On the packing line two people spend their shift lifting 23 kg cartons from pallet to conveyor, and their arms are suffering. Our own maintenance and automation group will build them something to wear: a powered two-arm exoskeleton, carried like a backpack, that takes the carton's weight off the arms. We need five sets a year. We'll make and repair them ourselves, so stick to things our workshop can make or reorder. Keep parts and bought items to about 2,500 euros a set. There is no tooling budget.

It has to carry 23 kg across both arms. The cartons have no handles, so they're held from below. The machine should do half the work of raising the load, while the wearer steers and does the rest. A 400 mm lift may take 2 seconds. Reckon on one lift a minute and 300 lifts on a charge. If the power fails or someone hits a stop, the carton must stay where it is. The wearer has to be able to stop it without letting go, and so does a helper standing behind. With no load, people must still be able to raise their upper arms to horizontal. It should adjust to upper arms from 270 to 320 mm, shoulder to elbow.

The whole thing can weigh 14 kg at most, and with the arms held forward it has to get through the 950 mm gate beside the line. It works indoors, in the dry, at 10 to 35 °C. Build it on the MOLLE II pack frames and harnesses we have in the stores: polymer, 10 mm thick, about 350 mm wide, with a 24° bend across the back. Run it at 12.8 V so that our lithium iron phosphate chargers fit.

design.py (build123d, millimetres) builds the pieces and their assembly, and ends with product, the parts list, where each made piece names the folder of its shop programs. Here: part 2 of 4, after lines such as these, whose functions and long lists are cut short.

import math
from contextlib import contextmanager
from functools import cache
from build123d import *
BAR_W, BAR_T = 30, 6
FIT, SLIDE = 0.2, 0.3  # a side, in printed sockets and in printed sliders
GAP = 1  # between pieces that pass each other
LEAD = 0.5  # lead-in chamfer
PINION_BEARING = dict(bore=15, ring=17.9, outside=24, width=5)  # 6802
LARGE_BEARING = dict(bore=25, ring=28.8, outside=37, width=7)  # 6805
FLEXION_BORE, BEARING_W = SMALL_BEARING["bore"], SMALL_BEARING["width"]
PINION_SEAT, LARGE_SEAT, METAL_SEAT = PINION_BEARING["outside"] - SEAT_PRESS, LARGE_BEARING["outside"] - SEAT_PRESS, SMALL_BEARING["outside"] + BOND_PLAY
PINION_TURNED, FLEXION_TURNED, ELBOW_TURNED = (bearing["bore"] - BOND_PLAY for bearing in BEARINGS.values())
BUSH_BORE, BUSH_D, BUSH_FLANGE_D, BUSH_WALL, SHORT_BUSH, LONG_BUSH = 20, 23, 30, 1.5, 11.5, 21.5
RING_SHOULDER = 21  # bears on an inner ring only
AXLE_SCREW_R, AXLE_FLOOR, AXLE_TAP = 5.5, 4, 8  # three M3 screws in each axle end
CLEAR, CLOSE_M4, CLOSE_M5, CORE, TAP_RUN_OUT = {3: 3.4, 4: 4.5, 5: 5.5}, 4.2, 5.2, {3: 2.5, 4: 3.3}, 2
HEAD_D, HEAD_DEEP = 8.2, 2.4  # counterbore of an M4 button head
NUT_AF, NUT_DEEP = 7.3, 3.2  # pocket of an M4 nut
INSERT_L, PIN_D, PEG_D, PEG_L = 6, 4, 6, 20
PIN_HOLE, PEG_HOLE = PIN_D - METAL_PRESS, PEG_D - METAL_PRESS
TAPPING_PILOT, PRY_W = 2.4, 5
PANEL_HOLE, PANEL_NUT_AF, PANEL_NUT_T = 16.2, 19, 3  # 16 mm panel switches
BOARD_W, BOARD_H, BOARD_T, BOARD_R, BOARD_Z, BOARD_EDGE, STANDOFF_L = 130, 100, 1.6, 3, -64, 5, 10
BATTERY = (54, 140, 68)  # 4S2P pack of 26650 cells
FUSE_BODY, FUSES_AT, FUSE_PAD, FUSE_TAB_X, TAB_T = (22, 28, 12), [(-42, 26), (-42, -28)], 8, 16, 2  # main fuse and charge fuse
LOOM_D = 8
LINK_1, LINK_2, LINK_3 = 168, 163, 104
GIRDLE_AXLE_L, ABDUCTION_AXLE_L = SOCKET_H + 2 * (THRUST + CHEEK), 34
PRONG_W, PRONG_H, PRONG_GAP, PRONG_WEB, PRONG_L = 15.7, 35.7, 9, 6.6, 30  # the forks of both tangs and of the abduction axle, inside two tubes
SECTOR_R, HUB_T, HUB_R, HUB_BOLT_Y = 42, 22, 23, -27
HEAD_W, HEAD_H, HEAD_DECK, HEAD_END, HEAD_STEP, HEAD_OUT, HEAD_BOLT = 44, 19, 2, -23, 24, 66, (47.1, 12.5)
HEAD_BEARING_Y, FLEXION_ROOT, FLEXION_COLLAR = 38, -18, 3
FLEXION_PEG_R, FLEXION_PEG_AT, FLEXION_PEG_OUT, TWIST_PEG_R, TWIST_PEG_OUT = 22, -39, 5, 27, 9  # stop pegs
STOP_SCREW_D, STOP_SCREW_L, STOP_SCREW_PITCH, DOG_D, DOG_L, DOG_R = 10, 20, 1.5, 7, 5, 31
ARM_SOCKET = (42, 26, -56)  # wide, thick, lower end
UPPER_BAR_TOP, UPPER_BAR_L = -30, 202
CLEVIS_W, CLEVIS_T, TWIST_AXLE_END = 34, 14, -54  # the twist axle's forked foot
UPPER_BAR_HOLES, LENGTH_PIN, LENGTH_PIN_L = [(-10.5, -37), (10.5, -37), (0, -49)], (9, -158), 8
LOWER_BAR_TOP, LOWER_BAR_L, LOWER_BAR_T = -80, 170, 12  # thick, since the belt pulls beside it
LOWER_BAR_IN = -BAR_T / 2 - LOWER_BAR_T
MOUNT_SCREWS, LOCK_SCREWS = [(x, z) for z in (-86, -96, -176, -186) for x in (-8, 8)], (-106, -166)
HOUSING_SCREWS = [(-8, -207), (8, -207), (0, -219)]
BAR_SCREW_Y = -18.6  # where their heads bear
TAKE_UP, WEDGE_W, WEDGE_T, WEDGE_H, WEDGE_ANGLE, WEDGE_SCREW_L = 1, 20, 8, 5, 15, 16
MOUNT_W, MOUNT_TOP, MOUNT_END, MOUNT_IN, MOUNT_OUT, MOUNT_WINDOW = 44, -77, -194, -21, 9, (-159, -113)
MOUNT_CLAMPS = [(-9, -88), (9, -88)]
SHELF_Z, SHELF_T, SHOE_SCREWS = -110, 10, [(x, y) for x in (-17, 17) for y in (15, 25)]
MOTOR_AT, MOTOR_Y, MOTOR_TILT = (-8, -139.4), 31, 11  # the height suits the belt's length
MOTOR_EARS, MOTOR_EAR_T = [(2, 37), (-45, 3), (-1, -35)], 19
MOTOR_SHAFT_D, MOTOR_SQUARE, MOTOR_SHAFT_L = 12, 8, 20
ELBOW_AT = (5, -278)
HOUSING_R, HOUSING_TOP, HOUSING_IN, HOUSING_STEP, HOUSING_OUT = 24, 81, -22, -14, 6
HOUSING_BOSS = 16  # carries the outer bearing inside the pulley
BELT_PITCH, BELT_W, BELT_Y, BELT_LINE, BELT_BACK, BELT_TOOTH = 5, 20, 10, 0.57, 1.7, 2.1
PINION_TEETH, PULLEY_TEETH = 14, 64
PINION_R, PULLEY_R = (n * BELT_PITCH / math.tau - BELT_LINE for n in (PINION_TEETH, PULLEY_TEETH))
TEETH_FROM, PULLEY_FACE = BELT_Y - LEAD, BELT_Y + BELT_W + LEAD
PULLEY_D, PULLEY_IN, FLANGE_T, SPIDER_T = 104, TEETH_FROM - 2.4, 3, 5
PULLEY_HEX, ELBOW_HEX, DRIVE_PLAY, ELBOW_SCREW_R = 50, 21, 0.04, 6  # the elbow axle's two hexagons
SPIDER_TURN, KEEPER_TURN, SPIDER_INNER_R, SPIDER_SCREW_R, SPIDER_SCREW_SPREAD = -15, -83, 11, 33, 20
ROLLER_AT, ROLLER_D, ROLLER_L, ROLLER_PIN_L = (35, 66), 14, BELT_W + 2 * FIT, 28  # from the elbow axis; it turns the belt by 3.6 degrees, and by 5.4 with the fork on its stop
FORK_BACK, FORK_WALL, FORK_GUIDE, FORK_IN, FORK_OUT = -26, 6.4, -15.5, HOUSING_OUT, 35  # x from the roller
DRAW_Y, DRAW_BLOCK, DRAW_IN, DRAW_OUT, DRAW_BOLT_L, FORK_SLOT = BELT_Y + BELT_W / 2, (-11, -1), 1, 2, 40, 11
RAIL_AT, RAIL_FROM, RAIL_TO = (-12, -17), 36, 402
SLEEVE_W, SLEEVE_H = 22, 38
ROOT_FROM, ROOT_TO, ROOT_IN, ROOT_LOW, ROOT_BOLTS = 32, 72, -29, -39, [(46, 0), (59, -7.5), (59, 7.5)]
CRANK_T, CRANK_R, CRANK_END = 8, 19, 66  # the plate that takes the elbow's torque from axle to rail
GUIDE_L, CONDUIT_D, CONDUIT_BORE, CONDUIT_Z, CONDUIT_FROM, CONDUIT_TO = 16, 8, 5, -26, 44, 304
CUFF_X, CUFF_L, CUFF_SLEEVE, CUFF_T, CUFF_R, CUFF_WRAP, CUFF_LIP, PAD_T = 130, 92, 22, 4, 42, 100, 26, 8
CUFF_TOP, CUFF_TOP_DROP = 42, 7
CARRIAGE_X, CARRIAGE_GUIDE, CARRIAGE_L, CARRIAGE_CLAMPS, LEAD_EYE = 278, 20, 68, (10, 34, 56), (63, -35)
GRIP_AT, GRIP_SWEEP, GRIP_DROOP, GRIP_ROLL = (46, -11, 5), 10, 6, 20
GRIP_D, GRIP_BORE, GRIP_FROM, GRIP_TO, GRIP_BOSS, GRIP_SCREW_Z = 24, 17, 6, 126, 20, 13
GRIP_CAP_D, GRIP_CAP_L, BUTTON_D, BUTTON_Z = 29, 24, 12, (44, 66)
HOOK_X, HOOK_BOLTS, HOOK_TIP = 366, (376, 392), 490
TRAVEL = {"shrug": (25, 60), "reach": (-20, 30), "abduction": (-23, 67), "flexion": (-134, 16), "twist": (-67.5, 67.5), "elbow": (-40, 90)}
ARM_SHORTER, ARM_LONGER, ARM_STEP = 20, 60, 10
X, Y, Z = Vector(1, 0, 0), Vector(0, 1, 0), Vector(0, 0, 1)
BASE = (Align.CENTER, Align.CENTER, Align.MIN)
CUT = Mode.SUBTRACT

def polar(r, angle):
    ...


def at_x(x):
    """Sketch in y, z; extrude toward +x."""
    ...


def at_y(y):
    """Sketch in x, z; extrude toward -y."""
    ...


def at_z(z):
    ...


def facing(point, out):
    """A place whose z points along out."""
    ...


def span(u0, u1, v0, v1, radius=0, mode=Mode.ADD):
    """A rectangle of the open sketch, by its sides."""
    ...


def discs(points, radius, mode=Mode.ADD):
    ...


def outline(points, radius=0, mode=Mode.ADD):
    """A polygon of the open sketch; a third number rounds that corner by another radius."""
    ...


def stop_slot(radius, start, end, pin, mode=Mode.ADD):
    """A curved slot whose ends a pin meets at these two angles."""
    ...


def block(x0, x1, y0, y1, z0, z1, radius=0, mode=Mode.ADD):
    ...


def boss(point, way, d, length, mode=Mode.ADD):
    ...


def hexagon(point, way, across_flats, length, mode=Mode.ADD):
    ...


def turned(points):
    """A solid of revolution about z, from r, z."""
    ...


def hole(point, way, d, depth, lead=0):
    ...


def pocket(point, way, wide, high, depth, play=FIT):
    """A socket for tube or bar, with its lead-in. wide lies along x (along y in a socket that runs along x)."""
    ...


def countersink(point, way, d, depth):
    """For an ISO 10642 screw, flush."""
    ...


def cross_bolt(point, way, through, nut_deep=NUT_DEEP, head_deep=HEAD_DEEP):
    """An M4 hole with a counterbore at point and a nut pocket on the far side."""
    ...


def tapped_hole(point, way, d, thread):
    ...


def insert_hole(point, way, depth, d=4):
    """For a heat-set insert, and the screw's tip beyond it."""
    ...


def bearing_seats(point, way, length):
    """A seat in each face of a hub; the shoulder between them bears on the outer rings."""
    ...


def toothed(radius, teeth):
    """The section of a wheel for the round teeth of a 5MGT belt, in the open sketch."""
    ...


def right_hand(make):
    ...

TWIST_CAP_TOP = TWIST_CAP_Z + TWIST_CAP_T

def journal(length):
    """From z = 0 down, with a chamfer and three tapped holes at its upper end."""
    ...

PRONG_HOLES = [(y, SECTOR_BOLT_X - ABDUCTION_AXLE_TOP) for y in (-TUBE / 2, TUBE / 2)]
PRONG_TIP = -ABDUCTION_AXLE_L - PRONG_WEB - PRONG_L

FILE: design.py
@cache
def make_abduction_axle():
    """Its prongs are bolted inside the link's two tubes: the arm's moment passes from metal to metal."""
    with BuildPart() as pin:
        journal(ABDUCTION_AXLE_L)
        block(-PRONG_W / 2, PRONG_W / 2, -PRONG_H / 2, PRONG_H / 2, PRONG_TIP, -ABDUCTION_AXLE_L)
        chamfer(pin.edges().group_by(Axis.Z)[0], LEAD)
        block(-PRONG_W, PRONG_W, -PRONG_GAP / 2, PRONG_GAP / 2, PRONG_TIP, PRONG_TIP + PRONG_L, mode=CUT)
        for y, z in PRONG_HOLES:
            hole((PRONG_W / 2, y, z), -X, CLOSE_M4, PRONG_W)
    return pin.part


FLEXION_AXLE_L = LINK_3 + FLEXION_ROOT - HEAD_BEARING_Y
FLEXION_HOLE = LINK_3 + HUB_BOLT_Y - HEAD_BEARING_Y


@cache
def make_flexion_axle():
    with BuildPart() as pin:
        boss((0, 0, 0), -Z, FLEXION_TURNED, FLEXION_AXLE_L)
        chamfer(pin.edges().group_by(Axis.Z)[0], LEAD)
        boss((0, 0, 0), Z, RING_SHOULDER, FLEXION_COLLAR)
        hole((0, -FLEXION_BORE, -FLEXION_HOLE), Y, 4, 2 * FLEXION_BORE)
    return pin.part


def ring(bore, outside, length):
    with BuildPart() as part:
        Cylinder(outside / 2, length, align=BASE)
        Cylinder(bore / 2, length, align=BASE, mode=CUT)
    return part.part


FLEXION_SLEEVE = (FLEXION_BORE + 0.1, 20, HEAD_OUT - HEAD_BEARING_Y - 2 * BEARING_W)


@cache
def make_flexion_sleeve():
    return ring(*FLEXION_SLEEVE)


TWIST_AXLE_TOP, CLEVIS_TOP, TWIST_SLOT = TWIST_CAP_TOP - AXLE_FLOOR, -HEAD_H - BUSH_WALL - SLIDE, BAR_T + 0.1
TWIST_AXLE_L, TWIST_JOURNAL_L = TWIST_AXLE_TOP - TWIST_AXLE_END, TWIST_AXLE_TOP - CLEVIS_TOP
CLEVIS_HOLES = [(x, z - TWIST_AXLE_TOP) for x, z in UPPER_BAR_HOLES]


@cache
def make_twist_axle():
    """The upper bar is bolted in its forked foot: the arm's moment passes from metal to metal, with 1.7 kN on a bolt in double shear."""
    with BuildPart() as pin:
        journal(TWIST_JOURNAL_L)
        block(-CLEVIS_W / 2, CLEVIS_W / 2, -CLEVIS_T / 2, CLEVIS_T / 2, -TWIST_AXLE_L, -TWIST_JOURNAL_L)
        chamfer(pin.edges().group_by(Axis.Z)[0], LEAD)
        block(-CLEVIS_W, CLEVIS_W, -TWIST_SLOT / 2, TWIST_SLOT / 2, -TWIST_AXLE_L, UPPER_BAR_TOP - TWIST_AXLE_TOP, mode=CUT)
        for x, z in CLEVIS_HOLES:
            hole((x, CLEVIS_T / 2, z), -Y, CLOSE_M4, CLEVIS_T)
    return pin.part


# ---------------------------------------------------------------- Upper arm

SOCKET_WALL = (ARM_SOCKET[1] - CLEVIS_T) / 2  # heads and nuts pass through it, and bear on the axle's fork


@cache
def make_arm_socket():
    wide, thick, end = ARM_SOCKET
    top = -HEAD_H - BUSH_WALL - LEAD
    reach, ear, deep = TWIST_PEG_R + 2, 9, TWIST_PEG_OUT - GAP  # the twist peg beds in a hollow of each ear
    with BuildPart() as socket:
        block(-wide / 2, wide / 2, -thick / 2, thick / 2, end, top)
        chamfer(socket.edges().filter_by(Axis.Z), 4.5)
        with BuildSketch(at_y(ear)):
            outline([(-reach, top), (-reach, top - deep), (-wide / 2, top - 2 * deep), (wide / 2, top - 2 * deep), (reach, top - deep), (reach, top)])
        extrude(amount=2 * ear)
        with BuildSketch(at_z(top)):
            stop_slot(TWIST_PEG_R, 90 + TRAVEL["twist"][0], 90 + TRAVEL["twist"][1], PEG_D)
            mirror(about=Plane.XZ)
        extrude(amount=-deep, mode=CUT)
        pocket((0, 0, top), -Z, CLEVIS_W, CLEVIS_T, top - TWIST_AXLE_END)
        pocket((0, 0, end), Z, BAR_W, BAR_T, TWIST_AXLE_END - end)
        for x, z in UPPER_BAR_HOLES:
            cross_bolt((x, thick / 2, z), -Y, thick, SOCKET_WALL, SOCKET_WALL)
    return socket.part


INDEX_HOLES = list(range(LOCK_SCREWS[1] - ARM_LONGER, LOCK_SCREWS[0] + ARM_SHORTER + 1, ARM_STEP))  # tapped, for both lock screws at every length


@cache
def make_upper_bar():
    with BuildPart() as bar:
        block(-BAR_W / 2, BAR_W / 2, -BAR_T / 2, BAR_T / 2, UPPER_BAR_TOP - UPPER_BAR_L, UPPER_BAR_TOP)
        for x, z in UPPER_BAR_HOLES:
            hole((x, BAR_T / 2, z), -Y, CLOSE_M4, BAR_T)
        for z in INDEX_HOLES:
            hole((0, BAR_T / 2, z), -Y, 4, BAR_T)
        hole((LENGTH_PIN[0], BAR_T / 2, LENGTH_PIN[1]), -Y, PIN_HOLE, BAR_T)
    return bar.part


@cache
def make_lower_bar():
    with BuildPart() as bar:
        block(-BAR_W / 2, BAR_W / 2, -LOWER_BAR_T / 2, LOWER_BAR_T / 2, LOWER_BAR_TOP - LOWER_BAR_L, LOWER_BAR_TOP)
        for x, z in MOUNT_SCREWS + HOUSING_SCREWS:
            hole((x, LOWER_BAR_T / 2, z), -Y, 4, LOWER_BAR_T)
        for z in LOCK_SCREWS:
            hole((0, LOWER_BAR_T / 2, z), -Y, CLOSE_M4, LOWER_BAR_T)
    return bar.part


def bar_screw_hole(x, z, face):
    hole((x, face, z), Y, CLEAR[4], LOWER_BAR_IN - face)
    hole((x, face, z), Y, HEAD_D, BAR_SCREW_Y - face)


def lower_bar_way(x, z, way, depth):
    """Its screws draw the bar against the inner wall."""
    pocket((x, LOWER_BAR_IN + LOWER_BAR_T / 2 + FIT, z), way, BAR_W, LOWER_BAR_T, depth)


EARS = [(MOTOR_AT[0] + x, MOTOR_AT[1] + z) for x, z in MOTOR_EARS]
MOUNT_PAD, WING_T = 10, 10  # outer face at the length clamp; thickness of the wing under the motor
POST_D, POST_ROOT_D = 12, 20  # the motor's posts
MOUNT_TIE_AT, MOUNT_TIE_SPAN = (-33, -119), 8
PIN_GROOVE_Y, PIN_ACCESS_D = LENGTH_PIN_L - BAR_T / 2 + LEAD, 6
PINION_SEAT_AT = (MOTOR_AT[0], MOUNT_OUT, MOTOR_AT[1])  # the bearing here takes half of the belt's pull off the motor


@cache
def make_motor_mount_left():
    half = MOUNT_W / 2
    with BuildPart() as mount:
        with BuildSketch(at_y(MOUNT_OUT)):
            outline([(-half, MOUNT_END, 6), (half, MOUNT_END, 6), (half, MOUNT_TOP, 14), (-half, MOUNT_TOP, 14)])
        extrude(amount=MOUNT_OUT - MOUNT_IN)
        with BuildSketch(at_x(-half)):
            span(2 * MOUNT_IN, LOWER_BAR_IN + 2, *MOUNT_WINDOW, 3)
        extrude(amount=MOUNT_W, mode=CUT)
        with BuildSketch(at_y(MOUNT_OUT)):
            outline([(-half, -160), (-half, SHELF_Z + 8), (-40, SHELF_Z + 2, 10), (EARS[1][0] - 13, EARS[1][1] - 4, 7)])
            discs([EARS[1]], POST_ROOT_D / 2 + 1)
            with Locations(MOUNT_TIE_AT), GridLocations(MOUNT_TIE_SPAN + 2, 1, 2, 1):
                Rectangle(2, 4, mode=CUT)
        extrude(amount=WING_T)
        with BuildSketch(at_y(MOUNT_PAD)):
            outline([(-half, SHELF_Z), (half, SHELF_Z), (half, MOUNT_TOP, 14), (-half, MOUNT_TOP, 14)])
        extrude(amount=MOUNT_PAD - MOUNT_OUT)
        with BuildSketch(at_z(SHELF_Z)):
            outline([(-half, MOUNT_OUT), (half, MOUNT_OUT), (half, MOTOR_Y - 0.5, 3), (-half, MOTOR_Y - 0.5, 3)])
            discs(SHOE_SCREWS, CLEAR[3] / 2, CUT)
        extrude(amount=SHELF_T)
        with BuildSketch(at_x(-1.5)):
            outline([(MOUNT_PAD, SHELF_Z + SHELF_T), (MOTOR_Y - 4, SHELF_Z + SHELF_T), (MOUNT_PAD, MOUNT_TOP - 7)])
        extrude(amount=3)
        boss((EARS[0][0], MOUNT_OUT, EARS[0][1]), Y, POST_D - 1, MOTOR_Y - MOUNT_OUT)  # in the shelf
        with Locations(*[facing((x, MOUNT_OUT, z), Y) for x, z in EARS[1:]]):
            Cone(POST_ROOT_D / 2, POST_D / 2, MOTOR_Y - MOUNT_OUT, align=BASE)
        for x, z in EARS:
            insert_hole((x, MOTOR_Y, z), -Y, 9)
        hole((EARS[1][0], MOUNT_OUT - WING_T, EARS[1][1]), Y, 3, WING_T / 2)
        lower_bar_way(0, MOUNT_END, Z, LOWER_BAR_TOP - MOUNT_END)
        pocket((0, 0, MOUNT_TOP), -Z, BAR_W, BAR_T, MOUNT_TOP - MOUNT_END)
        hole(PINION_SEAT_AT, -Y, PINION_SEAT, PINION_BEARING["width"], LEAD)
        hole(PINION_SEAT_AT, -Y, PINION_BEARING["outside"] - 3, MOUNT_OUT)
        with BuildSketch(at_y(PIN_GROOVE_Y)):  # the length pin's groove is blind, so that the wall stays whole
            with Locations((LENGTH_PIN[0], LENGTH_PIN[1] + (ARM_LONGER - ARM_SHORTER) / 2)):
                SlotOverall(ARM_LONGER + ARM_SHORTER + PIN_D, PIN_D + 2 * SLIDE, rotation=90)
        extrude(amount=PIN_GROOVE_Y, mode=CUT)
        hole((LENGTH_PIN[0], MOUNT_OUT, LENGTH_PIN[1]), -Y, PIN_ACCESS_D, MOUNT_OUT)  # the pin is pressed in through it
        for x, z in MOUNT_SCREWS:
            bar_screw_hole(x, z, MOUNT_IN)
        for z in LOCK_SCREWS:
            hole((0, MOUNT_IN, z), Y, HEAD_D, LOWER_BAR_IN - MOUNT_IN)
        for x, z in MOUNT_CLAMPS:
            insert_hole((x, MOUNT_PAD, z), -Y, MOUNT_PAD)
    return mount.part


@cache
def make_motor_mount_right():
    return right_hand(make_motor_mount_left)


@cache
def make_belt_shoe():
    """Keeps the belt down on the pinion. About the middle of the belt's width."""
    low = MOTOR_AT[1] + 7
    with BuildPart() as shoe:
        with BuildSketch(at_y(BELT_W / 2)):
            outline([(-22, low, 1), (6, low, 1), (12, SHELF_Z - 11, 2), (21, SHELF_Z - 11, 2), (21, SHELF_Z), (-22, SHELF_Z)])
            discs([MOTOR_AT], PINION_R + BELT_BACK + 0.8, CUT)
        extrude(amount=BELT_W)
        for x, y in SHOE_SCREWS:
            insert_hole((x, y - BELT_Y - BELT_W / 2, SHELF_Z), -Z, 8, d=3)
    return shoe.part


SENSOR = (9, 4, 10)
SENSOR_X, SENSOR_Y = -16, 0
HOUSING_PAD, HOUSING_CLAMP = TEETH_FROM, (-16, 76)  # the pad under the draw block, and a set screw in it that steadies the upper bar's end
DRAW_TOP, DRAW_SCREW_DEEP, DRAW_SCREWS = DRAW_Y + 7, 2.4, [(sum(DRAW_BLOCK) / 2, k * 6) for k in (1, -1)]  # from the draw bolt; they hold the cap, and tie the draw block's layers together
LEAD_LUG = (-31, -4, 52, 64)  # guides the sensor's lead: x and y of its eye, lower and upper face
FORK_GUIDE_X, FORK_STOP_X = ROLLER_AT[0] + FORK_GUIDE, ROLLER_AT[0] + FORK_BACK - DRAW_IN
WEDGE_SLOPE = math.tan(math.radians(WEDGE_ANGLE))
WEDGE_AT = Vector(-ELBOW_AT[0], -(BAR_T + WEDGE_T) / 2 - 2 * FIT, LOWER_BAR_TOP - LOWER_BAR_L - ELBOW_AT[1])  # middle of its face under the lower bar
WEDGE_SCREW_AT = WEDGE_AT - Vector(MOUNT_W / 2, 0, 3.5)  # mouth of its screw's hole


def wedge_outline(half):
    """In x, z, this far to each side of its middle."""
    with BuildSketch() as face:
        outline([(-half, -WEDGE_H - half * WEDGE_SLOPE), (half, half * WEDGE_SLOPE - WEDGE_H), (half, 0), (-half, 0)])
    return face.sketch.face()


@cache
def make_belt_wedge():
    """It locks itself, and takes the belt's pull from the housing into the bar's end with 6 MPa."""
    with BuildPart() as wedge:
        extrude(at_y(0) * wedge_outline(WEDGE_W / 2), WEDGE_T / 2, both=True)
    return wedge.part


def draw_block(z, y0, y1):
    """One half of the block that guides the draw bolt, which lies at this height."""
    with BuildSketch(at_y(y1)) as section:
        span(*DRAW_BLOCK, z - 11, z + 11, 1)
    extrude(section.sketch, y1 - y0, dir=-Y)
    hole((DRAW_BLOCK[0], DRAW_Y, z), X, CLEAR[4], DRAW_BLOCK[1] - DRAW_BLOCK[0])


@cache
def make_draw_cap():
    """With it off, belt and tensioner slide off sideways together."""
    with BuildPart() as cap:
        draw_block(0, DRAW_Y, DRAW_TOP)
        chamfer(cap.edges().group_by(Axis.Y)[-1], LEAD)
        for x, z in DRAW_SCREWS:
            hole((x, DRAW_TOP, z), -Y, CLEAR[3], DRAW_TOP - DRAW_Y)
            hole((x, DRAW_TOP, z), -Y, 6, DRAW_SCREW_DEEP)
    return cap.part


def root_corner(x, z, angle):
    """A point of the forearm, with the elbow at that angle."""
    point = Vector(x, z).rotate(Axis.Z, -angle)
    return point.X, point.Y


@cache
def make_elbow_housing_left():
    """About the elbow axis. The lug in front and the heel behind are the hard stops, 1.5 degrees past the travel."""
    mid, half, top = -ELBOW_AT[0], MOUNT_W / 2, RAIL_AT[1] + SLEEVE_H / 2
    bent, straight = TRAVEL["elbow"][0] - 1.5, TRAVEL["elbow"][1] + 1.5
    with BuildPart() as housing:
        with BuildSketch(at_y(HOUSING_OUT)):
            outline([(mid - half, HOUSING_TOP, 2), (mid - half, 30), (-HOUSING_R + 1, 0), (HOUSING_R - 2, 0), (mid + half, 44), (mid + half, HOUSING_TOP, 2)])
        extrude(amount=HOUSING_OUT - HOUSING_IN)
        with BuildSketch(at_y(HOUSING_STEP)):  # room for the forearm hub
            Circle(HOUSING_R + 2)
            outline([(-40, -10), (40, -10), (40, 42), (0, 14), (-40, 14)])
        extrude(amount=HOUSING_STEP - HOUSING_IN, mode=CUT)
        with BuildSketch(at_y(HOUSING_OUT)):
            Circle(HOUSING_R)
            outline([root_corner(20, top, bent), (*root_corner(44, top, bent), 2), (mid + half, 56), (10, 30)])
            outline([(-HOUSING_R + 3, -7), (-36, -22, 4), (*root_corner(ROOT_FROM, -36, straight), 1), root_corner(ROOT_FROM, -12, straight), (-10, -18)])
        extrude(amount=HOUSING_OUT - HOUSING_STEP)
        boss((0, HOUSING_OUT, 0), Y, 2 * HOUSING_R, HOUSING_BOSS - HOUSING_OUT)
        block(mid + half - 2, ROLLER_AT[0] - 8, HOUSING_OUT - 10, HOUSING_OUT, ROLLER_AT[1] - 10, ROLLER_AT[1] + 9)
        block(mid - half + 2, FORK_STOP_X, HOUSING_OUT, HOUSING_PAD, PULLEY_D / 2 + 2, HOUSING_TOP)
        draw_block(ROLLER_AT[1], HOUSING_PAD, DRAW_Y)
        for x, z in DRAW_SCREWS:
            hole((x, DRAW_Y, ROLLER_AT[1] + z), -Y, TAPPING_PILOT, DRAW_Y - HOUSING_OUT + 1.5)
        insert_hole((FORK_GUIDE_X, HOUSING_OUT, ROLLER_AT[1]), -Y, 8, d=3)
        insert_hole((HOUSING_CLAMP[0], HOUSING_PAD, HOUSING_CLAMP[1]), -Y, HOUSING_PAD)
        x, y, low, high = LEAD_LUG
        with BuildSketch(at_z(low)):
            span(x - 4, mid - half + 2, y - 5, y + 5, 1.5)
            discs([(x, y)], 1.7, CUT)
            span(x - 4, x, y - 1, y + 1, mode=CUT)
        extrude(amount=high - low)
        x, z = polar(HOUSING_R, 20)
        hole((x, SENSOR_Y - 4, z), Vector(-x, 0, -z).normalized(), 3, 4)
        bearing_seats((0, HOUSING_STEP, 0), Y, HOUSING_BOSS - HOUSING_STEP)
        mouth = HOUSING_TOP + ELBOW_AT[1] + TAKE_UP  # with the belt at its slackest
        lower_bar_way(mid, HOUSING_TOP, -Z, mouth - LOWER_BAR_TOP + LOWER_BAR_L)
        pocket((mid, 0, HOUSING_TOP), -Z, BAR_W, BAR_T, mouth - UPPER_BAR_TOP + UPPER_BAR_L + ARM_SHORTER + LEAD)
        for width, y in ((CLEAR[4], LOWER_BAR_IN), (HEAD_D, BAR_SCREW_Y)):
            with BuildSketch(at_y(y)):
                with Locations(*[(x + mid, z - ELBOW_AT[1]) for x, z in HOUSING_SCREWS]):
                    SlotCenterToCenter(2 * TAKE_UP, width, rotation=90)
            extrude(amount=y - HOUSING_IN, mode=CUT)
        extrude(Pos(WEDGE_AT) * (at_y(0) * wedge_outline(WEDGE_W / 2 + TAKE_UP / WEDGE_SLOPE + FIT)), WEDGE_T / 2 + FIT, both=True, mode=CUT)
        boss(WEDGE_SCREW_AT, X, 10, INSERT_L)
        insert_hole(WEDGE_SCREW_AT, X, half - WEDGE_W / 2)
        block(-40, SENSOR_X + 1, SENSOR_Y - SENSOR[1] / 2 - 0.1, SENSOR_Y + SENSOR[1] / 2 + 0.1, -SENSOR[2] / 2, SENSOR[2] / 2 + FIT, mode=CUT)
    return housing.part


@cache
def make_elbow_housing_right():
    return right_hand(make_elbow_housing_left)


ELBOW_AXLE_END, ELBOW_HEAD_FROM, CRANK_OUT = PULLEY_FACE + FLANGE_T, HOUSING_BOSS + GAP, HOUSING_STEP - GAP
CRANK_IN = CRANK_OUT - CRANK_T
ELBOW_SCREWS = [polar(ELBOW_SCREW_R, a) for a in (0, 120, 240)]
SPIDER_INNER = [(0, 0)] + [polar(SPIDER_INNER_R, a) for a in (0, 120, 240)]
SPIDER_OUTER = [polar(SPIDER_SCREW_R, a + k * SPIDER_SCREW_SPREAD) for a in (0, 120, 240) for k in (1, -1)]
SPIDER_TAP, ELBOW_TAP, ELBOW_SHOULDER, ELBOW_CHAMFER = 8, 9, 28.5, 0.35
PILOT_R, KEEPER_R, SPIDER_HUB_R = 19, 26, 21


@cache
def make_elbow_axle():
    """Along z, which is the arm's y. The large hexagon drives in the printed pulley with 9 MPa, the small one in the forearm plate."""
    with BuildPart() as pin:
        boss((0, 0, CRANK_OUT), Z, ELBOW_TURNED, HOUSING_BOSS - CRANK_OUT)
        chamfer(pin.edges().group_by(Axis.Z)[0], ELBOW_CHAMFER)
        hexagon((0, 0, CRANK_IN), Z, ELBOW_HEX - DRIVE_PLAY, CRANK_T)
        chamfer(pin.edges().group_by(Axis.Z)[0], LEAD)
        boss((0, 0, HOUSING_BOSS), Z, ELBOW_SHOULDER, GAP)
        hexagon((0, 0, ELBOW_HEAD_FROM), Z, PULLEY_HEX, PULLEY_FACE - ELBOW_HEAD_FROM)
        boss((0, 0, PULLEY_FACE), Z, 2 * PILOT_R, FLANGE_T)
        for x, y in SPIDER_INNER:
            tapped_hole((x, y, ELBOW_AXLE_END), -Z, 3, SPIDER_TAP)
        for x, y in ELBOW_SCREWS:
            tapped_hole((x, y, CRANK_IN), Z, 4, ELBOW_TAP)
    return pin.part


ELBOW_SPACER = (LARGE_BEARING["bore"] + 0.1, ELBOW_SHOULDER, GAP)


@cache
def make_elbow_spacer():
    return ring(*ELBOW_SPACER)


PINION_FROM, PINION_SHOULDER = MOUNT_OUT - PINION_BEARING["width"], 16.5


def pinion_section():
    with BuildSketch() as face:
        toothed(PINION_R, PINION_TEETH)
    return face.sketch.face()


@cache
def make_pinion():
    """From toothed pulley stock, along z. It lies between its bearing and the motor, on the motor's square."""
    with BuildPart() as pinion:
        boss((0, 0, PINION_FROM), Z, PINION_TURNED, MOUNT_OUT - PINION_FROM)
        chamfer(pinion.edges().group_by(Axis.Z)[0], LEAD)
        boss((0, 0, MOUNT_OUT), Z, PINION_SHOULDER, TEETH_FROM - MOUNT_OUT)
        extrude(at_z(TEETH_FROM) * pinion_section(), PULLEY_FACE - TEETH_FROM, dir=Z)
        Box(MOTOR_SQUARE, MOTOR_SQUARE, PULLEY_FACE, align=BASE, mode=CUT)
    return pinion.part


@cache
def make_elbow_pulley():
    with BuildPart() as pulley:
        boss((0, 0, PULLEY_IN), Z, PULLEY_D, TEETH_FROM - PULLEY_IN)
        with BuildSketch(at_z(PULLEY_IN)):
            toothed(PULLEY_R, PULLEY_TEETH)
        extrude(amount=PULLEY_FACE - PULLEY_IN)
        hexagon((0, 0, PULLEY_IN), Z, PULLEY_HEX + FIT, PULLEY_FACE - PULLEY_IN, CUT)
        chamfer(pulley.edges().filter_by(GeomType.LINE).group_by(Axis.Z)[0], LEAD)
        for x, y in SPIDER_OUTER:
            hole((x, y, PULLEY_FACE), -Z, TAPPING_PILOT, 13)
    return pulley.part


@cache
def make_pulley_flange():
    with BuildPart() as flange:
        Cylinder(PULLEY_D / 2, FLANGE_T, align=BASE)
        chamfer(flange.edges().group_by(Axis.Z)[-1], 1)
        hole((0, 0, 0), Z, 2 * (KEEPER_R + 1), FLANGE_T)
        for x, y in SPIDER_OUTER:
            hole((x, y, 0), Z, CLEAR[3], FLANGE_T)
    return flange.part


SPIDER_BORE, SPIDER_INNER_BORE = 2.4, 1.6  # counterbores


@cache
def make_spider():
    with BuildPart() as spider:
        with BuildSketch():
            Circle(SPIDER_HUB_R)
            for a in (0, 120, 240):
                outline([polar(16, a - 34), (*polar(43, a - 31), 5.5), (*polar(41, a), 30), (*polar(43, a + 31), 5.5), polar(16, a + 34)])
        extrude(amount=SPIDER_T)
        chamfer(spider.edges().group_by(Axis.Z)[-1], 0.8)
        for x, y in SPIDER_OUTER:
            hole((x, y, 0), Z, CLEAR[3], SPIDER_T)
            hole((x, y, SPIDER_T), -Z, 6, SPIDER_BORE)
        for x, y in SPIDER_INNER:
            hole((x, y, 0), Z, CLEAR[3], SPIDER_T)
            hole((x, y, SPIDER_T), -Z, 6.2, SPIDER_INNER_BORE)
    return spider.part


@cache
def make_belt_keeper():
    """A ring under the spider; its long finger reaches round the rim and over the belt."""
    top, rim, root = FLANGE_T + SPIDER_T, PULLEY_D / 2, SPIDER_HUB_R + 2 * FIT
    with BuildPart() as keeper:
        Cylinder(KEEPER_R, FLANGE_T, align=BASE)
        hole((0, 0, 0), Z, 2 * (PILOT_R + FIT), FLANGE_T)
        with BuildSketch(at_z(FLANGE_T)):
            with PolarLocations((root + KEEPER_R - 1) / 2, 3):
                Rectangle(KEEPER_R - 1 - root, 10)
        extrude(amount=SPIDER_T - 1)
        with BuildSketch(at_y(6)):
            outline([(root, FLANGE_T), (rim + 1, FLANGE_T), (rim + 1, BELT_Y + 2 - PULLEY_FACE), (rim + 7, BELT_Y + 2 - PULLEY_FACE, 1), (rim + 7, top, 2), (root, top)])
        extrude(amount=12)
        with BuildSketch(at_z(FLANGE_T)):  # the finger narrows toward its root
            outline([(root, 3.5), (root + 9, 6), (root, 6)])
            mirror(about=Plane.XZ)
        extrude(amount=SPIDER_T, mode=CUT)
        hole((rim + 7, 0, FLANGE_T), -X, 2.5, 4)
    return keeper.part


FORK_GUIDE_Y = FORK_IN + 1.7  # where the guide screw's head bears


@cache
def make_tensioner_fork():
    """About the roller's axis; turned over, it serves the right side."""
    with BuildPart() as fork:
        with BuildSketch(at_y(FORK_OUT)):
            outline([(FORK_BACK, -9, 2), (9, -9, 8.5), (9, 9, 8.5), (FORK_BACK, 9, 2)])
        extrude(amount=FORK_OUT - FORK_IN)
        chamfer(fork.faces().sort_by(Axis.Y)[-1].edges(), 1)
        block(FORK_BACK + FORK_WALL, 10, TEETH_FROM, PULLEY_FACE, -10, 10, mode=CUT)
        for width, y in ((CLEAR[3], FORK_IN), (6, FORK_GUIDE_Y)):
            with BuildSketch(at_y(FORK_OUT)):
                with Locations((FORK_GUIDE - DRAW_OUT + FORK_SLOT / 2, 0)):
                    SlotCenterToCenter(FORK_SLOT, width)
            extrude(amount=FORK_OUT - y, mode=CUT)
        hole((0, FORK_OUT, 0), -Y, PIN_HOLE, FORK_OUT - FORK_IN)
        hole((FORK_BACK, DRAW_Y, 0), X, CLEAR[4], FORK_WALL)
        hexagon((FORK_BACK + FORK_WALL, DRAW_Y, 0), -X, NUT_AF, NUT_DEEP, CUT)
    return fork.part


ROLLER_BORE = 4.2


@cache
def make_tensioner_roller():
    return ring(ROLLER_BORE, ROLLER_D, ROLLER_L)


# ---------------------------------------------------------------- Forearm

HUB_CAP_D, HUB_CAP_T = 42, 1.2
HUB_SCREWS = [polar(ELBOW_SCREW_R, a + SPIDER_TURN) for a in (0, 120, 240)]
CRANK_HOLES = [(x, RAIL_AT[1] + z) for x, z in ROOT_BOLTS]
CRANK_TOP, CRANK_LOW = RAIL_AT[1] + BAR_W / 2, RAIL_AT[1] - BAR_W / 2
ROOT_HEAD_DEEP, ROOT_NUT_DEEP = (SLEEVE_W - BAR_T) / 2, CRANK_IN - ROOT_IN  # heads and nuts bear on metal
ANCHOR_L = 12


def crank_outline():
    """In x, z."""
    with BuildSketch() as face:
        Circle(CRANK_R)
        outline([polar(CRANK_R, -108), (ROOT_FROM, CRANK_LOW, 10), (CRANK_END, CRANK_LOW, 2), (CRANK_END, CRANK_TOP, 2), (ROOT_FROM + 2, CRANK_TOP, 10), polar(CRANK_R, 52)])
    return face.sketch.face()


def crank_hexagon():
    with BuildSketch() as face:
        RegularPolygon(ELBOW_HEX / 2, 6, major_radius=False, rotation=SPIDER_TURN)
    return face.sketch.face()


@cache
def make_forearm_plate():
    """Inside the forearm hub, about its own middle plane: the elbow's 50 N m pass from axle to rail in metal, with 1.7 kN on a bolt."""
    with BuildPart() as plate:
        extrude(at_y(CRANK_T / 2) * crank_outline(), CRANK_T, dir=-Y)
        extrude(at_y(CRANK_T / 2) * crank_hexagon(), CRANK_T, dir=-Y, mode=CUT)
        for x, z in CRANK_HOLES:
            hole((x, CRANK_T / 2, z), -Y, CLOSE_M4, CRANK_T)
    return plate.part

@cache
def make_forearm_hub_left():
    """About the elbow axis. The forearm plate slides into it from below."""
    y, z = RAIL_AT
    top, low, face = z + SLEEVE_H / 2, ROOT_LOW, y + SLEEVE_W / 2
    with BuildPart() as hub:
        with BuildSketch(at_y(CRANK_OUT)):
            Circle(HOUSING_R + 1)
            outline([polar(HOUSING_R + 1, -108), (ROOT_FROM + 2, low + 1), (ROOT_FROM + 2, top), polar(HOUSING_R, 26), (0, 0)])
        extrude(amount=CRANK_OUT - ROOT_IN)
        with BuildSketch(at_x(ROOT_FROM)):
            span(ROOT_IN, face, low, top, 1.5)
        extrude(amount=ROOT_TO - ROOT_FROM)
        with BuildSketch(at_x(CONDUIT_FROM)):  # the conduit's anchor
            span(CRANK_OUT - 2, face + 3, z + CONDUIT_Z - 8, low + 9, 2)
        extrude(amount=ANCHOR_L)
        hole((CONDUIT_FROM + ANCHOR_L / 2, face + 3, low + 4), -Y, 2.5, 3)
        hole((ROOT_TO, y, z + CONDUIT_Z), -X, CONDUIT_D + FIT, ROOT_TO - CONDUIT_FROM)
        with BuildSketch(at_y(CRANK_OUT + FIT)):
            add(crank_outline())
            outline([(-CRANK_R, 0), (-CRANK_R, 2 * low), (CRANK_END, 2 * low), (CRANK_END, CRANK_TOP), (0, CRANK_TOP)])
            offset(amount=FIT)
        extrude(amount=CRANK_T + FIT, mode=CUT)
        hole((0, ROOT_IN, 0), Y, HUB_CAP_D + FIT, HUB_CAP_T)
        block(-HUB_CAP_D / 2 - 2, 0, ROOT_IN, ROOT_IN + HUB_CAP_T, -PRY_W / 2, PRY_W / 2, mode=CUT)  # to prise the cap out
        for x, up in HUB_SCREWS:
            countersink((x, ROOT_IN + HUB_CAP_T, up), Y, 4, CRANK_IN - ROOT_IN)
        pocket((ROOT_TO, y, z), -X, BAR_T, BAR_W, ROOT_TO - RAIL_FROM)
        for x, up in CRANK_HOLES:
            cross_bolt((x, face, up), -Y, face - ROOT_IN, ROOT_NUT_DEEP, ROOT_HEAD_DEEP)
    return hub.part


@cache
def make_forearm_hub_right():
    return right_hand(make_forearm_hub_left)


@cache
def make_hub_cap():
    with BuildPart() as cap:
        Cylinder(HUB_CAP_D / 2, HUB_CAP_T, align=BASE)
    return cap.part


RAIL_HOLES = ROOT_BOLTS + [(x, 0) for x in HOOK_BOLTS]
SPARE_HOLES, SPARE_HOLE_D = (80, 165), 3


@cache
def make_rail():
    with BuildPart() as rail:
        block(RAIL_FROM, RAIL_TO, -BAR_T / 2, BAR_T / 2, -BAR_W / 2, BAR_W / 2)
        for x, z in RAIL_HOLES:
            hole((x, BAR_T / 2, z), -Y, CLOSE_M4, BAR_T)
        for x in SPARE_HOLES:
            hole((x, BAR_T / 2, 0), -Y, SPARE_HOLE_D, BAR_T)
    return rail.part


def sleeve(x0, x1, low=-SLEEVE_H / 2, high=SLEEVE_H / 2):
    block(x0, x1, -SLEEVE_W / 2, SLEEVE_W / 2, low, high, 1.2)


def rail_way(x0, x1, play=SLIDE):
    pocket((x0, 0, 0), X, BAR_T, BAR_W, x1 - x0, play)


def clamp_hole(x, z=0):
    insert_hole((x, SLEEVE_W / 2, z), -Y, SLEEVE_W / 2)


@cache
def make_conduit_guide():
    with BuildPart() as guide:
        sleeve(-GUIDE_L / 2, GUIDE_L / 2, low=CONDUIT_Z - 9)
        rail_way(-GUIDE_L / 2, GUIDE_L / 2)
        hole((-GUIDE_L / 2, 0, CONDUIT_Z), X, CONDUIT_D + FIT, GUIDE_L, LEAD)
        clamp_hole(0)
        hole((0, -SLEEVE_W / 2, 0), Y, 4, SLEEVE_W / 2)
    return guide.part


CUFF_AXIS = (-SLEEVE_W / 2 - CUFF_T - CUFF_R, 4)
CUFF_CLAMPS = [(x, z) for x in (CUFF_SLEEVE / 2, CUFF_L - CUFF_SLEEVE / 2) for z in (-7.5, 7.5)]


def trough(radius, thick, top):
    """A wall that drops from top and curves in under the forearm, lower toward the wrist."""
    cy, cz = CUFF_AXIS
    lip = Vector(polar(CUFF_LIP, -CUFF_WRAP - 90))
    with BuildSketch(at_x(0)) as section:
        with BuildLine():
            ends = []
            for r in (radius, radius + thick):
                bend = CenterArc(CUFF_AXIS, r, 0, -CUFF_WRAP)
                ends.append((Line(bend @ 0, (cy + r, top)) @ 1, Line(bend @ 1, bend @ 1 + lip) @ 1))
            for a, b in zip(*ends):
                Line(a, b)
        make_face()
    extrude(section.sketch, CUFF_L)
    with BuildSketch(at_y(0)) as slope:
        outline([(0, top), (CUFF_L, top - CUFF_TOP_DROP), (CUFF_L, top)])
    extrude(slope.sketch, 40, dir=-Y, mode=CUT)


@cache
def make_cuff_left():
    half, high = SLEEVE_W / 2, SLEEVE_H / 2
    with BuildPart() as cuff:
        trough(CUFF_R, CUFF_T, CUFF_TOP)
        fillet(cuff.edges().filter_by(Axis.Y).group_by(Axis.Z)[-2:][0] + cuff.edges().filter_by(Axis.Y).group_by(Axis.Z)[-1], 6)
        fillet(cuff.edges().filter_by(Axis.X).sort_by(Axis.Y)[:2], 1.5)
        for x in (0, CUFF_L - CUFF_SLEEVE):
            with BuildSketch(at_x(x)):
                outline([(half, high, 2), (-half - 2, high), (-half - 2, -2), (-half - 8, -high), (half, -high, 2)])
            extrude(amount=CUFF_SLEEVE)
            rail_way(x, x + CUFF_SLEEVE)
        with BuildSketch(at_y(-SLEEVE_W / 2)):
            span(CUFF_SLEEVE, CUFF_L - CUFF_SLEEVE, 8, 21, 2)
            for x0, x1 in ((8, 32), (CUFF_L - 32, CUFF_L - 8)):  # the wearer may thread a strap through them
                SlotArc(Edge.make_line(*[(x, CUFF_TOP - 9 - CUFF_TOP_DROP * x / CUFF_L) for x in (x0, x1)]), 3)
        extrude(amount=CUFF_T + 1, mode=CUT)
        for x, z in CUFF_CLAMPS:
            clamp_hole(x, z)
    return cuff.part


@cache
def make_cuff_right():
    return right_hand(make_cuff_left)


PAD_TOP = CUFF_TOP + 2


@cache
def make_cuff_pad_left():
    with BuildPart() as pad:
        trough(CUFF_R - PAD_T, PAD_T, PAD_TOP)
    return pad.part


@cache
def make_cuff_pad_right():
    return right_hand(make_cuff_pad_left)


def grip_place(side=1):
    """On the carriage: z runs along the grip, and x points to the buttons."""
    x, y, z = GRIP_AT
    return Pos(x, side * y, z) * Rot(0, 0, -side * GRIP_SWEEP) * Rot(side * (90 + GRIP_DROOP), 0, 0) * Rot(0, 0, side * (90 - GRIP_ROLL))


@cache
def make_grip_carriage_left():
    half, grip = SLEEVE_W / 2, Plane(grip_place())
    top, nose, rib = 34, 6, 45
    with BuildPart() as carriage:
        sleeve(0, CARRIAGE_GUIDE - 2, low=-41)
        block(CARRIAGE_GUIDE - 4, CARRIAGE_GUIDE + 2, -half + 2, half - 2, -SLEEVE_H / 2, SLEEVE_H / 2 - 1)
        sleeve(CARRIAGE_GUIDE, CARRIAGE_L, low=-21, high=top)
        block(rib, CARRIAGE_L, half - 5, half, 14, top, mode=CUT)
        with BuildSketch(at_z(top - 1.5)):
            outline([(CARRIAGE_GUIDE + 2, -half - 2, 3), (CARRIAGE_L - 12, -half - 2), (CARRIAGE_L + 14, -half + 2, 3), (CARRIAGE_L + 2, half, 4), (CARRIAGE_GUIDE + 2, half, 3)])
        extrude(amount=5.5)
        boss((CARRIAGE_L - 10, 0, top + 4), Z, 14, 4)
        hole((CARRIAGE_L - 10, 0, top + 8), -Z, 4, 4)
        boss((CARRIAGE_GUIDE + 12, -2, top + 4), Z, 6, 3)
        hole((CARRIAGE_GUIDE + 12, -2, top + 7), -Z, 2, 3)
        with BuildSketch(at_z(6)):
            span(rib - 4.5, rib + 4.5, 0, half + 3, 4)
        extrude(amount=top - 2)
        hole((rib, half, 1), -Y, 5, 3)
        hole((rib, -2, top + 4), -Z, 7, 5)
        with BuildSketch(at_x(CARRIAGE_L - 6)):
            outline([(-half + 2, top), (-half - 2, top), (-half - 15, -2, 3), (-half - 8, -9, 3), (-half + 2, -9)])
        extrude(amount=5)
        boss(grip.origin - grip.z_dir * 5, grip.z_dir, GRIP_D + 10, GRIP_BOSS + 5)
        hole(grip.origin + grip.z_dir * GRIP_BOSS, -grip.z_dir, GRIP_D + FIT, GRIP_BOSS - GRIP_FROM, LEAD)
        screw = grip.from_local_coords((-GRIP_D / 2 - 5, 0, GRIP_SCREW_Z))
        hole(screw, grip.x_dir, CLEAR[3], 6)
        hole(screw, grip.x_dir, 6, 1.5)
        block(-nose, 2, -7, 7, CONDUIT_Z - 9, CONDUIT_Z + 6, 1)
        with BuildSketch(at_y(5 - half)):  # holds the grip's lead at the end of its loop
            outline([(LEAD_EYE[0] - 4, -19), (LEAD_EYE[0] - 4, LEAD_EYE[1] - 4, 3), (LEAD_EYE[0] + 4, LEAD_EYE[1] - 4, 3), (LEAD_EYE[0] + 4, -19)])
            discs([LEAD_EYE], 1.6, CUT)
        extrude(amount=4)
        rail_way(0, CARRIAGE_L)
        hole((-nose, 0, CONDUIT_Z), X, CONDUIT_D + 0.6, CARRIAGE_L + nose, LEAD)
        block(CARRIAGE_GUIDE / 2 - 3, CARRIAGE_GUIDE / 2 + 1, half - 4, half, -41, -14, mode=CUT)
        for x in CARRIAGE_CLAMPS:
            clamp_hole(x)
    return carriage.part


@cache
def make_grip_carriage_right():
    return right_hand(make_grip_carriage_left)


BUTTON_SEAT, BUTTON_DEEP, WIRE_SLOT_Z = GRIP_D / 2 - 1.6, 12, 29


@cache
def make_grip():
    with BuildPart() as grip:
        boss((0, 0, GRIP_FROM), Z, GRIP_D, GRIP_TO - GRIP_FROM)
        chamfer(grip.edges().filter_by(GeomType.CIRCLE), LEAD)
        hole((0, 0, GRIP_BOSS), Z, GRIP_BORE, GRIP_TO)
        for z in BUTTON_Z:  # 12 mm panel buttons
            hole((0, 0, z), X, BUTTON_D + FIT, GRIP_D)
            hole((BUTTON_SEAT, 0, z), X, 16.4, GRIP_D)
        hole((-GRIP_D / 2, 0, GRIP_SCREW_Z), X, TAPPING_PILOT, 8)
        with BuildSketch(at_x(-GRIP_D / 2)):
            with Locations((0, WIRE_SLOT_Z)):
                SlotOverall(14, 6, rotation=90)
        extrude(amount=GRIP_D / 2, mode=CUT)
    return grip.part


GRIP_CAP_FLOOR, BEZEL_D, BEZEL_DEEP = 7, 18, 1
GRIP_END = GRIP_TO + GRIP_CAP_FLOOR


@cache
def make_grip_cap():
    with BuildPart() as cap:
        with BuildSketch():
            Circle(GRIP_CAP_D / 2)
            with PolarLocations(GRIP_CAP_D / 2 + 0.3, 20):
                Circle(1.1, mode=CUT)
        extrude(amount=GRIP_CAP_L)
        hole((0, 0, 0), Z, GRIP_D + FIT, GRIP_CAP_L - GRIP_CAP_FLOOR, LEAD)
        hole((0, 0, GRIP_CAP_L), -Z, BEZEL_D + 2 * FIT, BEZEL_DEEP)
        hole((0, 0, GRIP_CAP_L), -Z, PANEL_HOLE, GRIP_CAP_FLOOR)
        hexagon((0, 0, GRIP_CAP_L - GRIP_CAP_FLOOR), Z, PANEL_NUT_AF + 2 * FIT, PANEL_NUT_T + FIT, CUT)
    return cap.part


@cache
def make_hook():
    """Along the rail, like the rail."""
    flange, web, seat, low, tip, rim = 14, 9, -11, -37, HOOK_TIP, 3
    with BuildPart() as hook:
        with BuildSketch(at_y(flange / 2)):
            outline([(HOOK_X + 10, -SLEEVE_H / 2), (410, low, 20), (tip, low, 27), (tip, 17, 5.5), (tip - 11, 17, 3.5), (tip - 20, seat, 7), (HOOK_X + 10, seat)])
        extrude(amount=flange)
        with BuildSketch(at_y(flange / 2), at_y(-web / 2)):  # a rim stands all round the web
            outline([(400, seat - 5), (400, low + 3 * rim), (411, low + rim, 20 - rim), (tip - rim, low + rim, 27 - rim), (tip - rim, 13, 1.5), (tip - 7, 13, 1.5), (tip - 16, seat - 5, 10)])
        extrude(amount=(flange - web) / 2, mode=CUT)
        with BuildSketch(at_y(SLEEVE_W / 2)):
            outline([(HOOK_X, -SLEEVE_H / 2), (396, -SLEEVE_H / 2), (398, -24), (411, -24), (406, SLEEVE_H / 2, 4), (HOOK_X, SLEEVE_H / 2)], 2)
        extrude(amount=SLEEVE_W)
        fillet(hook.edges().group_by(Axis.Y)[0] + hook.edges().group_by(Axis.Y)[-1], 1.5)
        rail_way(HOOK_X, RAIL_TO, FIT)
        for x in HOOK_BOLTS:
            cross_bolt((x, SLEEVE_W / 2, 0), -Y, SLEEVE_W)
    return hook.part


# ---------------------------------------------------------------- Bought: fasteners and bearings

KEY = {3: 2.5, 4: 3, 5: 4}
NUTS = {3: (5.5, 2.4, 4), 4: (7, 3.2, 5), 5: (8, 4.7, 6.2)}  # across flats, height, height with the nylon ring


def shank(d, length, top=0):
    tip = 0.12 * d
    return [(d / 2, top), (d / 2, tip - length), (d / 2 - tip, -length), (0, -length)]


@cache
def make_cap_screw(d, length):
    r = {3: 5.5, 4: 7, 5: 8.5}[d] / 2
    with BuildPart() as screw:
        turned([(0, d), (r - 0.3, d), (r, d - 0.3), (r, 0), *shank(d, length)])
        hexagon((0, 0, d), -Z, KEY[d], 0.55 * d, CUT)
    return screw.part


@cache
def make_draw_bolt():
    with BuildPart() as bolt:
        turned([(0, 0), *shank(4, DRAW_BOLT_L)])
        hexagon((0, 0, 0), Z, 7, 2.8)
    return bolt.part


@cache
def make_button_screw(d, length):
    r, high = 0.95 * d, 0.55 * d
    with BuildPart() as screw:
        turned([(0, high), (0.42 * d, high), (0.9 * r, 0.4 * high), (r, 0.15 * high), (r, 0), *shank(d, length)])
        hexagon((0, 0, high), -Z, {3: 2, 4: 2.5}[d], 0.65 * high, CUT)
    return screw.part


@cache
def make_countersunk_screw(d, length):
    with BuildPart() as screw:
        turned([(0, 0), (1.12 * d, 0), *shank(d, length, -0.62 * d)])
        hexagon((0, 0, 0), -Z, {3: 2, 4: 2.5}[d], 0.4 * d, CUT)
    return screw.part


@cache
def make_pan_screw(d, length, head, high, pointed=False):
    point = [(d / 2, 0), (d / 2, 0.8 * d - length), (0.3, -length), (0, -length)]
    with BuildPart() as screw:
        turned([(0, high), (0.31 * head, high), (head / 2, 0.5 * high), (head / 2, 0), *(point if pointed else shank(d, length))])
        with Locations((0, 0, high)), PolarLocations(0, 2, 0, 180):
            Box(0.5 * head, 0.12 * head, high, mode=CUT)
    return screw.part


SET_SCREW_L = 8


@cache
def make_set_screw(length):
    with BuildPart() as screw:
        turned([(0, 0), *shank(4, length)])
        hexagon((0, 0, 0), -Z, 2, 2, CUT)
    return screw.part


THUMB_SCREW_L = 8


@cache
def make_thumb_screw():
    with BuildPart() as screw:
        turned([(0, 3.5), (8, 3.5, 0.5), (8, 0, 0.5), *shank(4, THUMB_SCREW_L)])
    return screw.part


@cache
def make_stop_screw():
    r, dog, thread = STOP_SCREW_D / 2, DOG_D / 2, DOG_L - STOP_SCREW_L
    with BuildPart() as screw:
        turned([(0, 0), (r - 1, 0), (r, -1), (r, thread + 1), (r - 1, thread), (dog, thread), (dog, -STOP_SCREW_L), (0, -STOP_SCREW_L)])
        hexagon((0, 0, 0), -Z, 5, 6, CUT)
    return screw.part


@cache
def make_nut(d, locking=False):
    flats, high, overall = NUTS[d]
    with BuildPart() as nut:
        hexagon((0, 0, 0), Z, flats, high)
        if locking:
            boss((0, 0, 0), Z, 0.93 * flats, overall)
        hole((0, 0, 0), Z, d, overall)
    return nut.part


@cache
def make_washer():
    return ring(5.3, 10, 1)


@cache
def make_insert(d):
    with BuildPart() as insert:
        turned([(d / 2, 0), (d / 2 + 0.5, 0), (d / 2 + 0.5, -INSERT_L), (d / 2, -INSERT_L)])
    return insert.part


@cache
def make_clinch_nut():
    with BuildPart() as nut:
        turned([(2, -0.9), (2.7, -0.9), (2.7, 0), (3.95, 0), (3.95, 2), (2, 2)])
    return nut.part


@cache
def make_standoff():
    return ring(3, 4.2, STANDOFF_L)


@cache
def make_dowel(d, length):
    r = d / 2
    with BuildPart() as pin:
        turned([(0, 0), (r - 0.4, 0), (r, 0.4), (r, length - 0.4), (r - 0.4, length), (0, length)])
    return pin.part


@cache
def make_bush(length):
    """From the underside of its flange."""
    bore, outside, flange, end = BUSH_BORE / 2, BUSH_D / 2, BUSH_FLANGE_D / 2, BUSH_WALL - length
    with BuildPart() as bush:
        turned([(bore, end), (outside - 0.3, end), (outside, end + 0.6), (outside, 0), (flange, 0), (flange, BUSH_WALL), (bore, BUSH_WALL, 1)])
    return bush.part


def make_inner_ring(bearing):
    return ring(bearing["bore"], bearing["ring"], bearing["width"])


def make_outer_ring(bearing):
    return ring(bearing["ring"] + 0.4, bearing["outside"], bearing["width"])


# ---------------------------------------------------------------- Bought: drive and electrics

CASE_T, COVER_D, COVER_T, WORM_X, NECK_Z, CAN, CAN_Y = 22, 62, 5, -32, -39, (38, 28, 64), 14
WORM, MOTOR_SOCKET = Rot(0, MOTOR_TILT, 0), (-70, CAN_Y, -20)
SHAFT_INSIDE = 12


@cache
def make_motor_case_left():
    """About the output shaft, from the mounting face outward."""
    with BuildPart() as case:
        with BuildSketch(at_y(CASE_T)):
            Circle(34.5)
            with PolarLocations(34.5, 9, -30, 170):
                Rectangle(2.4, 2)
        extrude(amount=CASE_T)
        with BuildSketch(Plane(WORM * at_y(CASE_T - 2).location)):
            outline([(-8, NECK_Z, 2), (-8, 30), (-28, 30, 3), (-40, 24, 4), (-45, -14), (-56, -17, 2), (-56, NECK_Z, 2)])
        extrude(amount=CASE_T - 2)
        with Locations(WORM):
            with Locations((WORM_X, CASE_T / 2, NECK_Z)):
                Box(46, CASE_T, 17, align=BASE)
            with Locations((-62, CAN_Y, -27)):
                Box(14, 14, 12)
            with Locations(MOTOR_SOCKET):
                Box(10, 18, 24, align=(Align.CENTER, Align.CENTER, Align.MAX))
            with Locations((-20, CASE_T / 2 - 1, 30)), GridLocations(6, 1, 3, 1):  # ribs on the worm's end
                Box(2, CASE_T - 2, 6)
            with Locations(*[(-39, CASE_T - 2, z) for z in (-16, 6, 14)]):
                Box(6, 2, 1.6)
        for x, z in MOTOR_EARS:
            boss((x, 0, z), Y, 14, MOTOR_EAR_T)
            hole((x, 0, z), Y, CLEAR[4], MOTOR_EAR_T)
            hole((x, MOTOR_EAR_T, z), Y, 9, CASE_T)
        hole((0, 0, 0), Y, MOTOR_SHAFT_D + 0.1, SHAFT_INSIDE + 0.1)
    return case.part


@cache
def make_motor_case_right():
    return right_hand(make_motor_case_left)


@cache
def make_motor_cover():
    r = COVER_D / 2
    with BuildPart() as cover:
        turned([(0, 0), (r - 0.6, 0), (r - 0.6, COVER_T, 2), (r - 4.5, COVER_T, 1), (r - 5.5, COVER_T - 1.5), (3, COVER_T - 1.5), (2, COVER_T - 3), (0, COVER_T - 3)])
        with BuildSketch(at_z(COVER_T - 1.5)):
            with PolarLocations(15.5, 6, 45):
                SlotOverall(16, 3)
        extrude(amount=1.2)
        with BuildSketch():  # the tabs that hold it to the case
            with PolarLocations(r, 2, 105, 300):
                Rectangle(6, 6)
        extrude(amount=1)
    return cover.part


@cache
def make_motor_can():
    """From its flange outward, along z."""
    wide, thick, length = CAN
    with BuildPart() as can:
        with BuildSketch():
            RectangleRounded(wide + 6, thick, 4)
        extrude(amount=2)
        with BuildSketch() as section:
            Circle(wide / 2)
            Rectangle(wide, thick, mode=Mode.INTERSECT)
            fillet(section.vertices(), 5)
        extrude(amount=length)
        fillet(can.edges().group_by(Axis.Z)[-1], 3)
        turned([(0, length), (7, length), (6.5, length + 9, 3), (0, length + 9)])
    return can.part


@cache
def make_motor_shaft():
    """From its free end into the case."""
    # The kind of motor with a square output shaft; a car's own ends in a gear
    side = MOTOR_SQUARE - DRIVE_PLAY
    with BuildPart() as shaft:
        Box(side, side, MOTOR_SHAFT_L, align=BASE)
        chamfer(shaft.edges().group_by(Axis.Z)[0], LEAD)
        boss((0, 0, MOTOR_SHAFT_L), Z, MOTOR_SHAFT_D, MOTOR_Y - PULLEY_FACE + SHAFT_INSIDE)
    return shaft.part


SHAFT_END = PULLEY_FACE - MOTOR_SHAFT_L


def belt_runs(out):
    """The three straight runs, clockwise from the pinion, at this height above the wheels' tips."""
    roller = Vector(ELBOW_AT) + Vector(ROLLER_AT)
    wheels = [(Vector(MOTOR_AT), PINION_R + out), (roller, out - BELT_BACK - ROLLER_D / 2), (Vector(ELBOW_AT), PULLEY_R + out)]
    runs = []
    for (a, ra), (b, rb) in zip(wheels, wheels[1:] + wheels[:1]):
        normal = (b - a).normalized().rotate(Axis.Z, math.degrees(math.acos((ra - rb) / (b - a).length)))
        runs.append((a + normal * ra, b + normal * rb))
    return runs


@cache
def make_belt():
    """About the middle of its width."""
    with BuildPart() as belt:
        with BuildSketch(at_y(BELT_W / 2)):
            for out, mode in ((BELT_BACK, Mode.ADD), (0, CUT)):
                runs = belt_runs(out)
                with BuildLine():
                    for (start, end), (after, _) in zip(runs, runs[1:] + runs[:1]):
                        Line(start, end)
                        TangentArc(end, after, tangent=end - start)
                make_face(mode=mode)
            for start, end in runs:
                step = (end - start).normalized() * BELT_PITCH
                teeth = [start + step * k for k in range(3, int((end - start).length / BELT_PITCH) - 2)]
                discs([p + step.rotate(Axis.Z, -90) * 0.12 for p in teeth], BELT_TOOTH - 0.6)
        extrude(amount=BELT_W)
    return belt.part


DRAW_SPACER_L = 5


@cache
def make_draw_spacer():
    return ring(4.2, 8, DRAW_SPACER_L)


MAGNET_W = 4


@cache
def make_ring_magnet():
    return ring(LARGE_BEARING["bore"] + 0.1, 30, MAGNET_W)


@cache
def make_angle_sensor():
    with BuildPart() as sensor:
        Box(*SENSOR, align=(Align.MAX, Align.CENTER, Align.CENTER))
    return sensor.part


@cache
def make_button_body():
    with BuildPart() as body:
        turned([(0, -BUTTON_DEEP), (BUTTON_D / 2, -BUTTON_DEEP), (BUTTON_D / 2, 0), (8, 0), (8, 3, 1), (5.6, 3), (5.6, 1), (0, 1)])
    return body.part


@cache
def make_button_cap():
    with BuildPart() as cap:
        turned([(0, 1), (5.5, 1), (5.5, 6, 2.5), (0, 6)])
    return cap.part


THUMB_STOP_L = 26


@cache
def make_thumb_stop():
    """The steel disc in the end of the grip."""
    # It is a flush, latching switch that breaks the stop circuit
    with BuildPart() as switch:
        turned([(0, -THUMB_STOP_L), (8, -THUMB_STOP_L), (8, 0), (BEZEL_D / 2, 0), (BEZEL_D / 2, 1.5, 0.8), (6.5, 1.5), (6.5, 0.5), (6, 0.5), (6, 1.5, 0.4), (0, 1.5)])
    return switch.part


LEAD_PLUG_L, TIE_T, TIE_W, CLIP_REACH, CLIP_W = 20, 1, 2.5, 12, 10


@cache
def make_lead_plug():
    with BuildPart() as plug:
        block(-3.5, 3.5, -2, 2, 0, LEAD_PLUG_L, 0.6)
    return plug.part


@cache
def make_cable_tie(thick, high):
    """Round a section of these sizes, and round the loom that lies on its +x side."""
    half, eye = thick / 2, thick / 2 + LOOM_D
    path = [(-half, -high / 2), (half, -high / 2), (eye, 0.5 - LOOM_D / 2), (eye, LOOM_D / 2 - 0.5), (half, high / 2), (-half, high / 2)]
    with BuildPart() as tie:
        with BuildSketch(at_z(-TIE_W / 2)):
            outline(path)
            offset(amount=TIE_T)
            outline(path, mode=CUT)
        extrude(amount=TIE_W)
        block(eye, eye + 4, -2, 2, -2.2, 2.2)
    return tie.part


@cache
def make_loom_clip():
    """From its screw; the loom runs along y."""
    eye = [(CLIP_REACH, LOOM_D / 2 + TIE_T)]
    with BuildPart() as clip:
        with BuildSketch(at_y(CLIP_W / 2)):
            span(-CLIP_W / 2, CLIP_REACH, 0, TAB_T)
            discs(eye, LOOM_D / 2 + TIE_T)
            discs(eye, LOOM_D / 2, CUT)
        extrude(amount=CLIP_W)
        hole((0, 0, 0), Z, CLEAR[4], TAB_T)
    return clip.part


@cache
def make_fuse_holder():
    wide, long, thick = FUSE_BODY
    with BuildPart() as holder:
        block(-wide / 2, wide / 2, -long / 2, long / 2, 0, thick, 1.5)
        block(0, FUSE_TAB_X + 5, -5, 5, 0, TAB_T)
        hole((FUSE_TAB_X, 0, 0), Z, CLEAR[3], TAB_T)
    return holder.part


@cache
def make_battery():
    with BuildPart() as battery:
        block(-BATTERY[0], 0, -BATTERY[1] / 2, BATTERY[1] / 2, -BATTERY[2] / 2, BATTERY[2] / 2, 5)
    return battery.part


INLET_SCREW_SEAT = 1.5  # under the heads, in the socket's flange
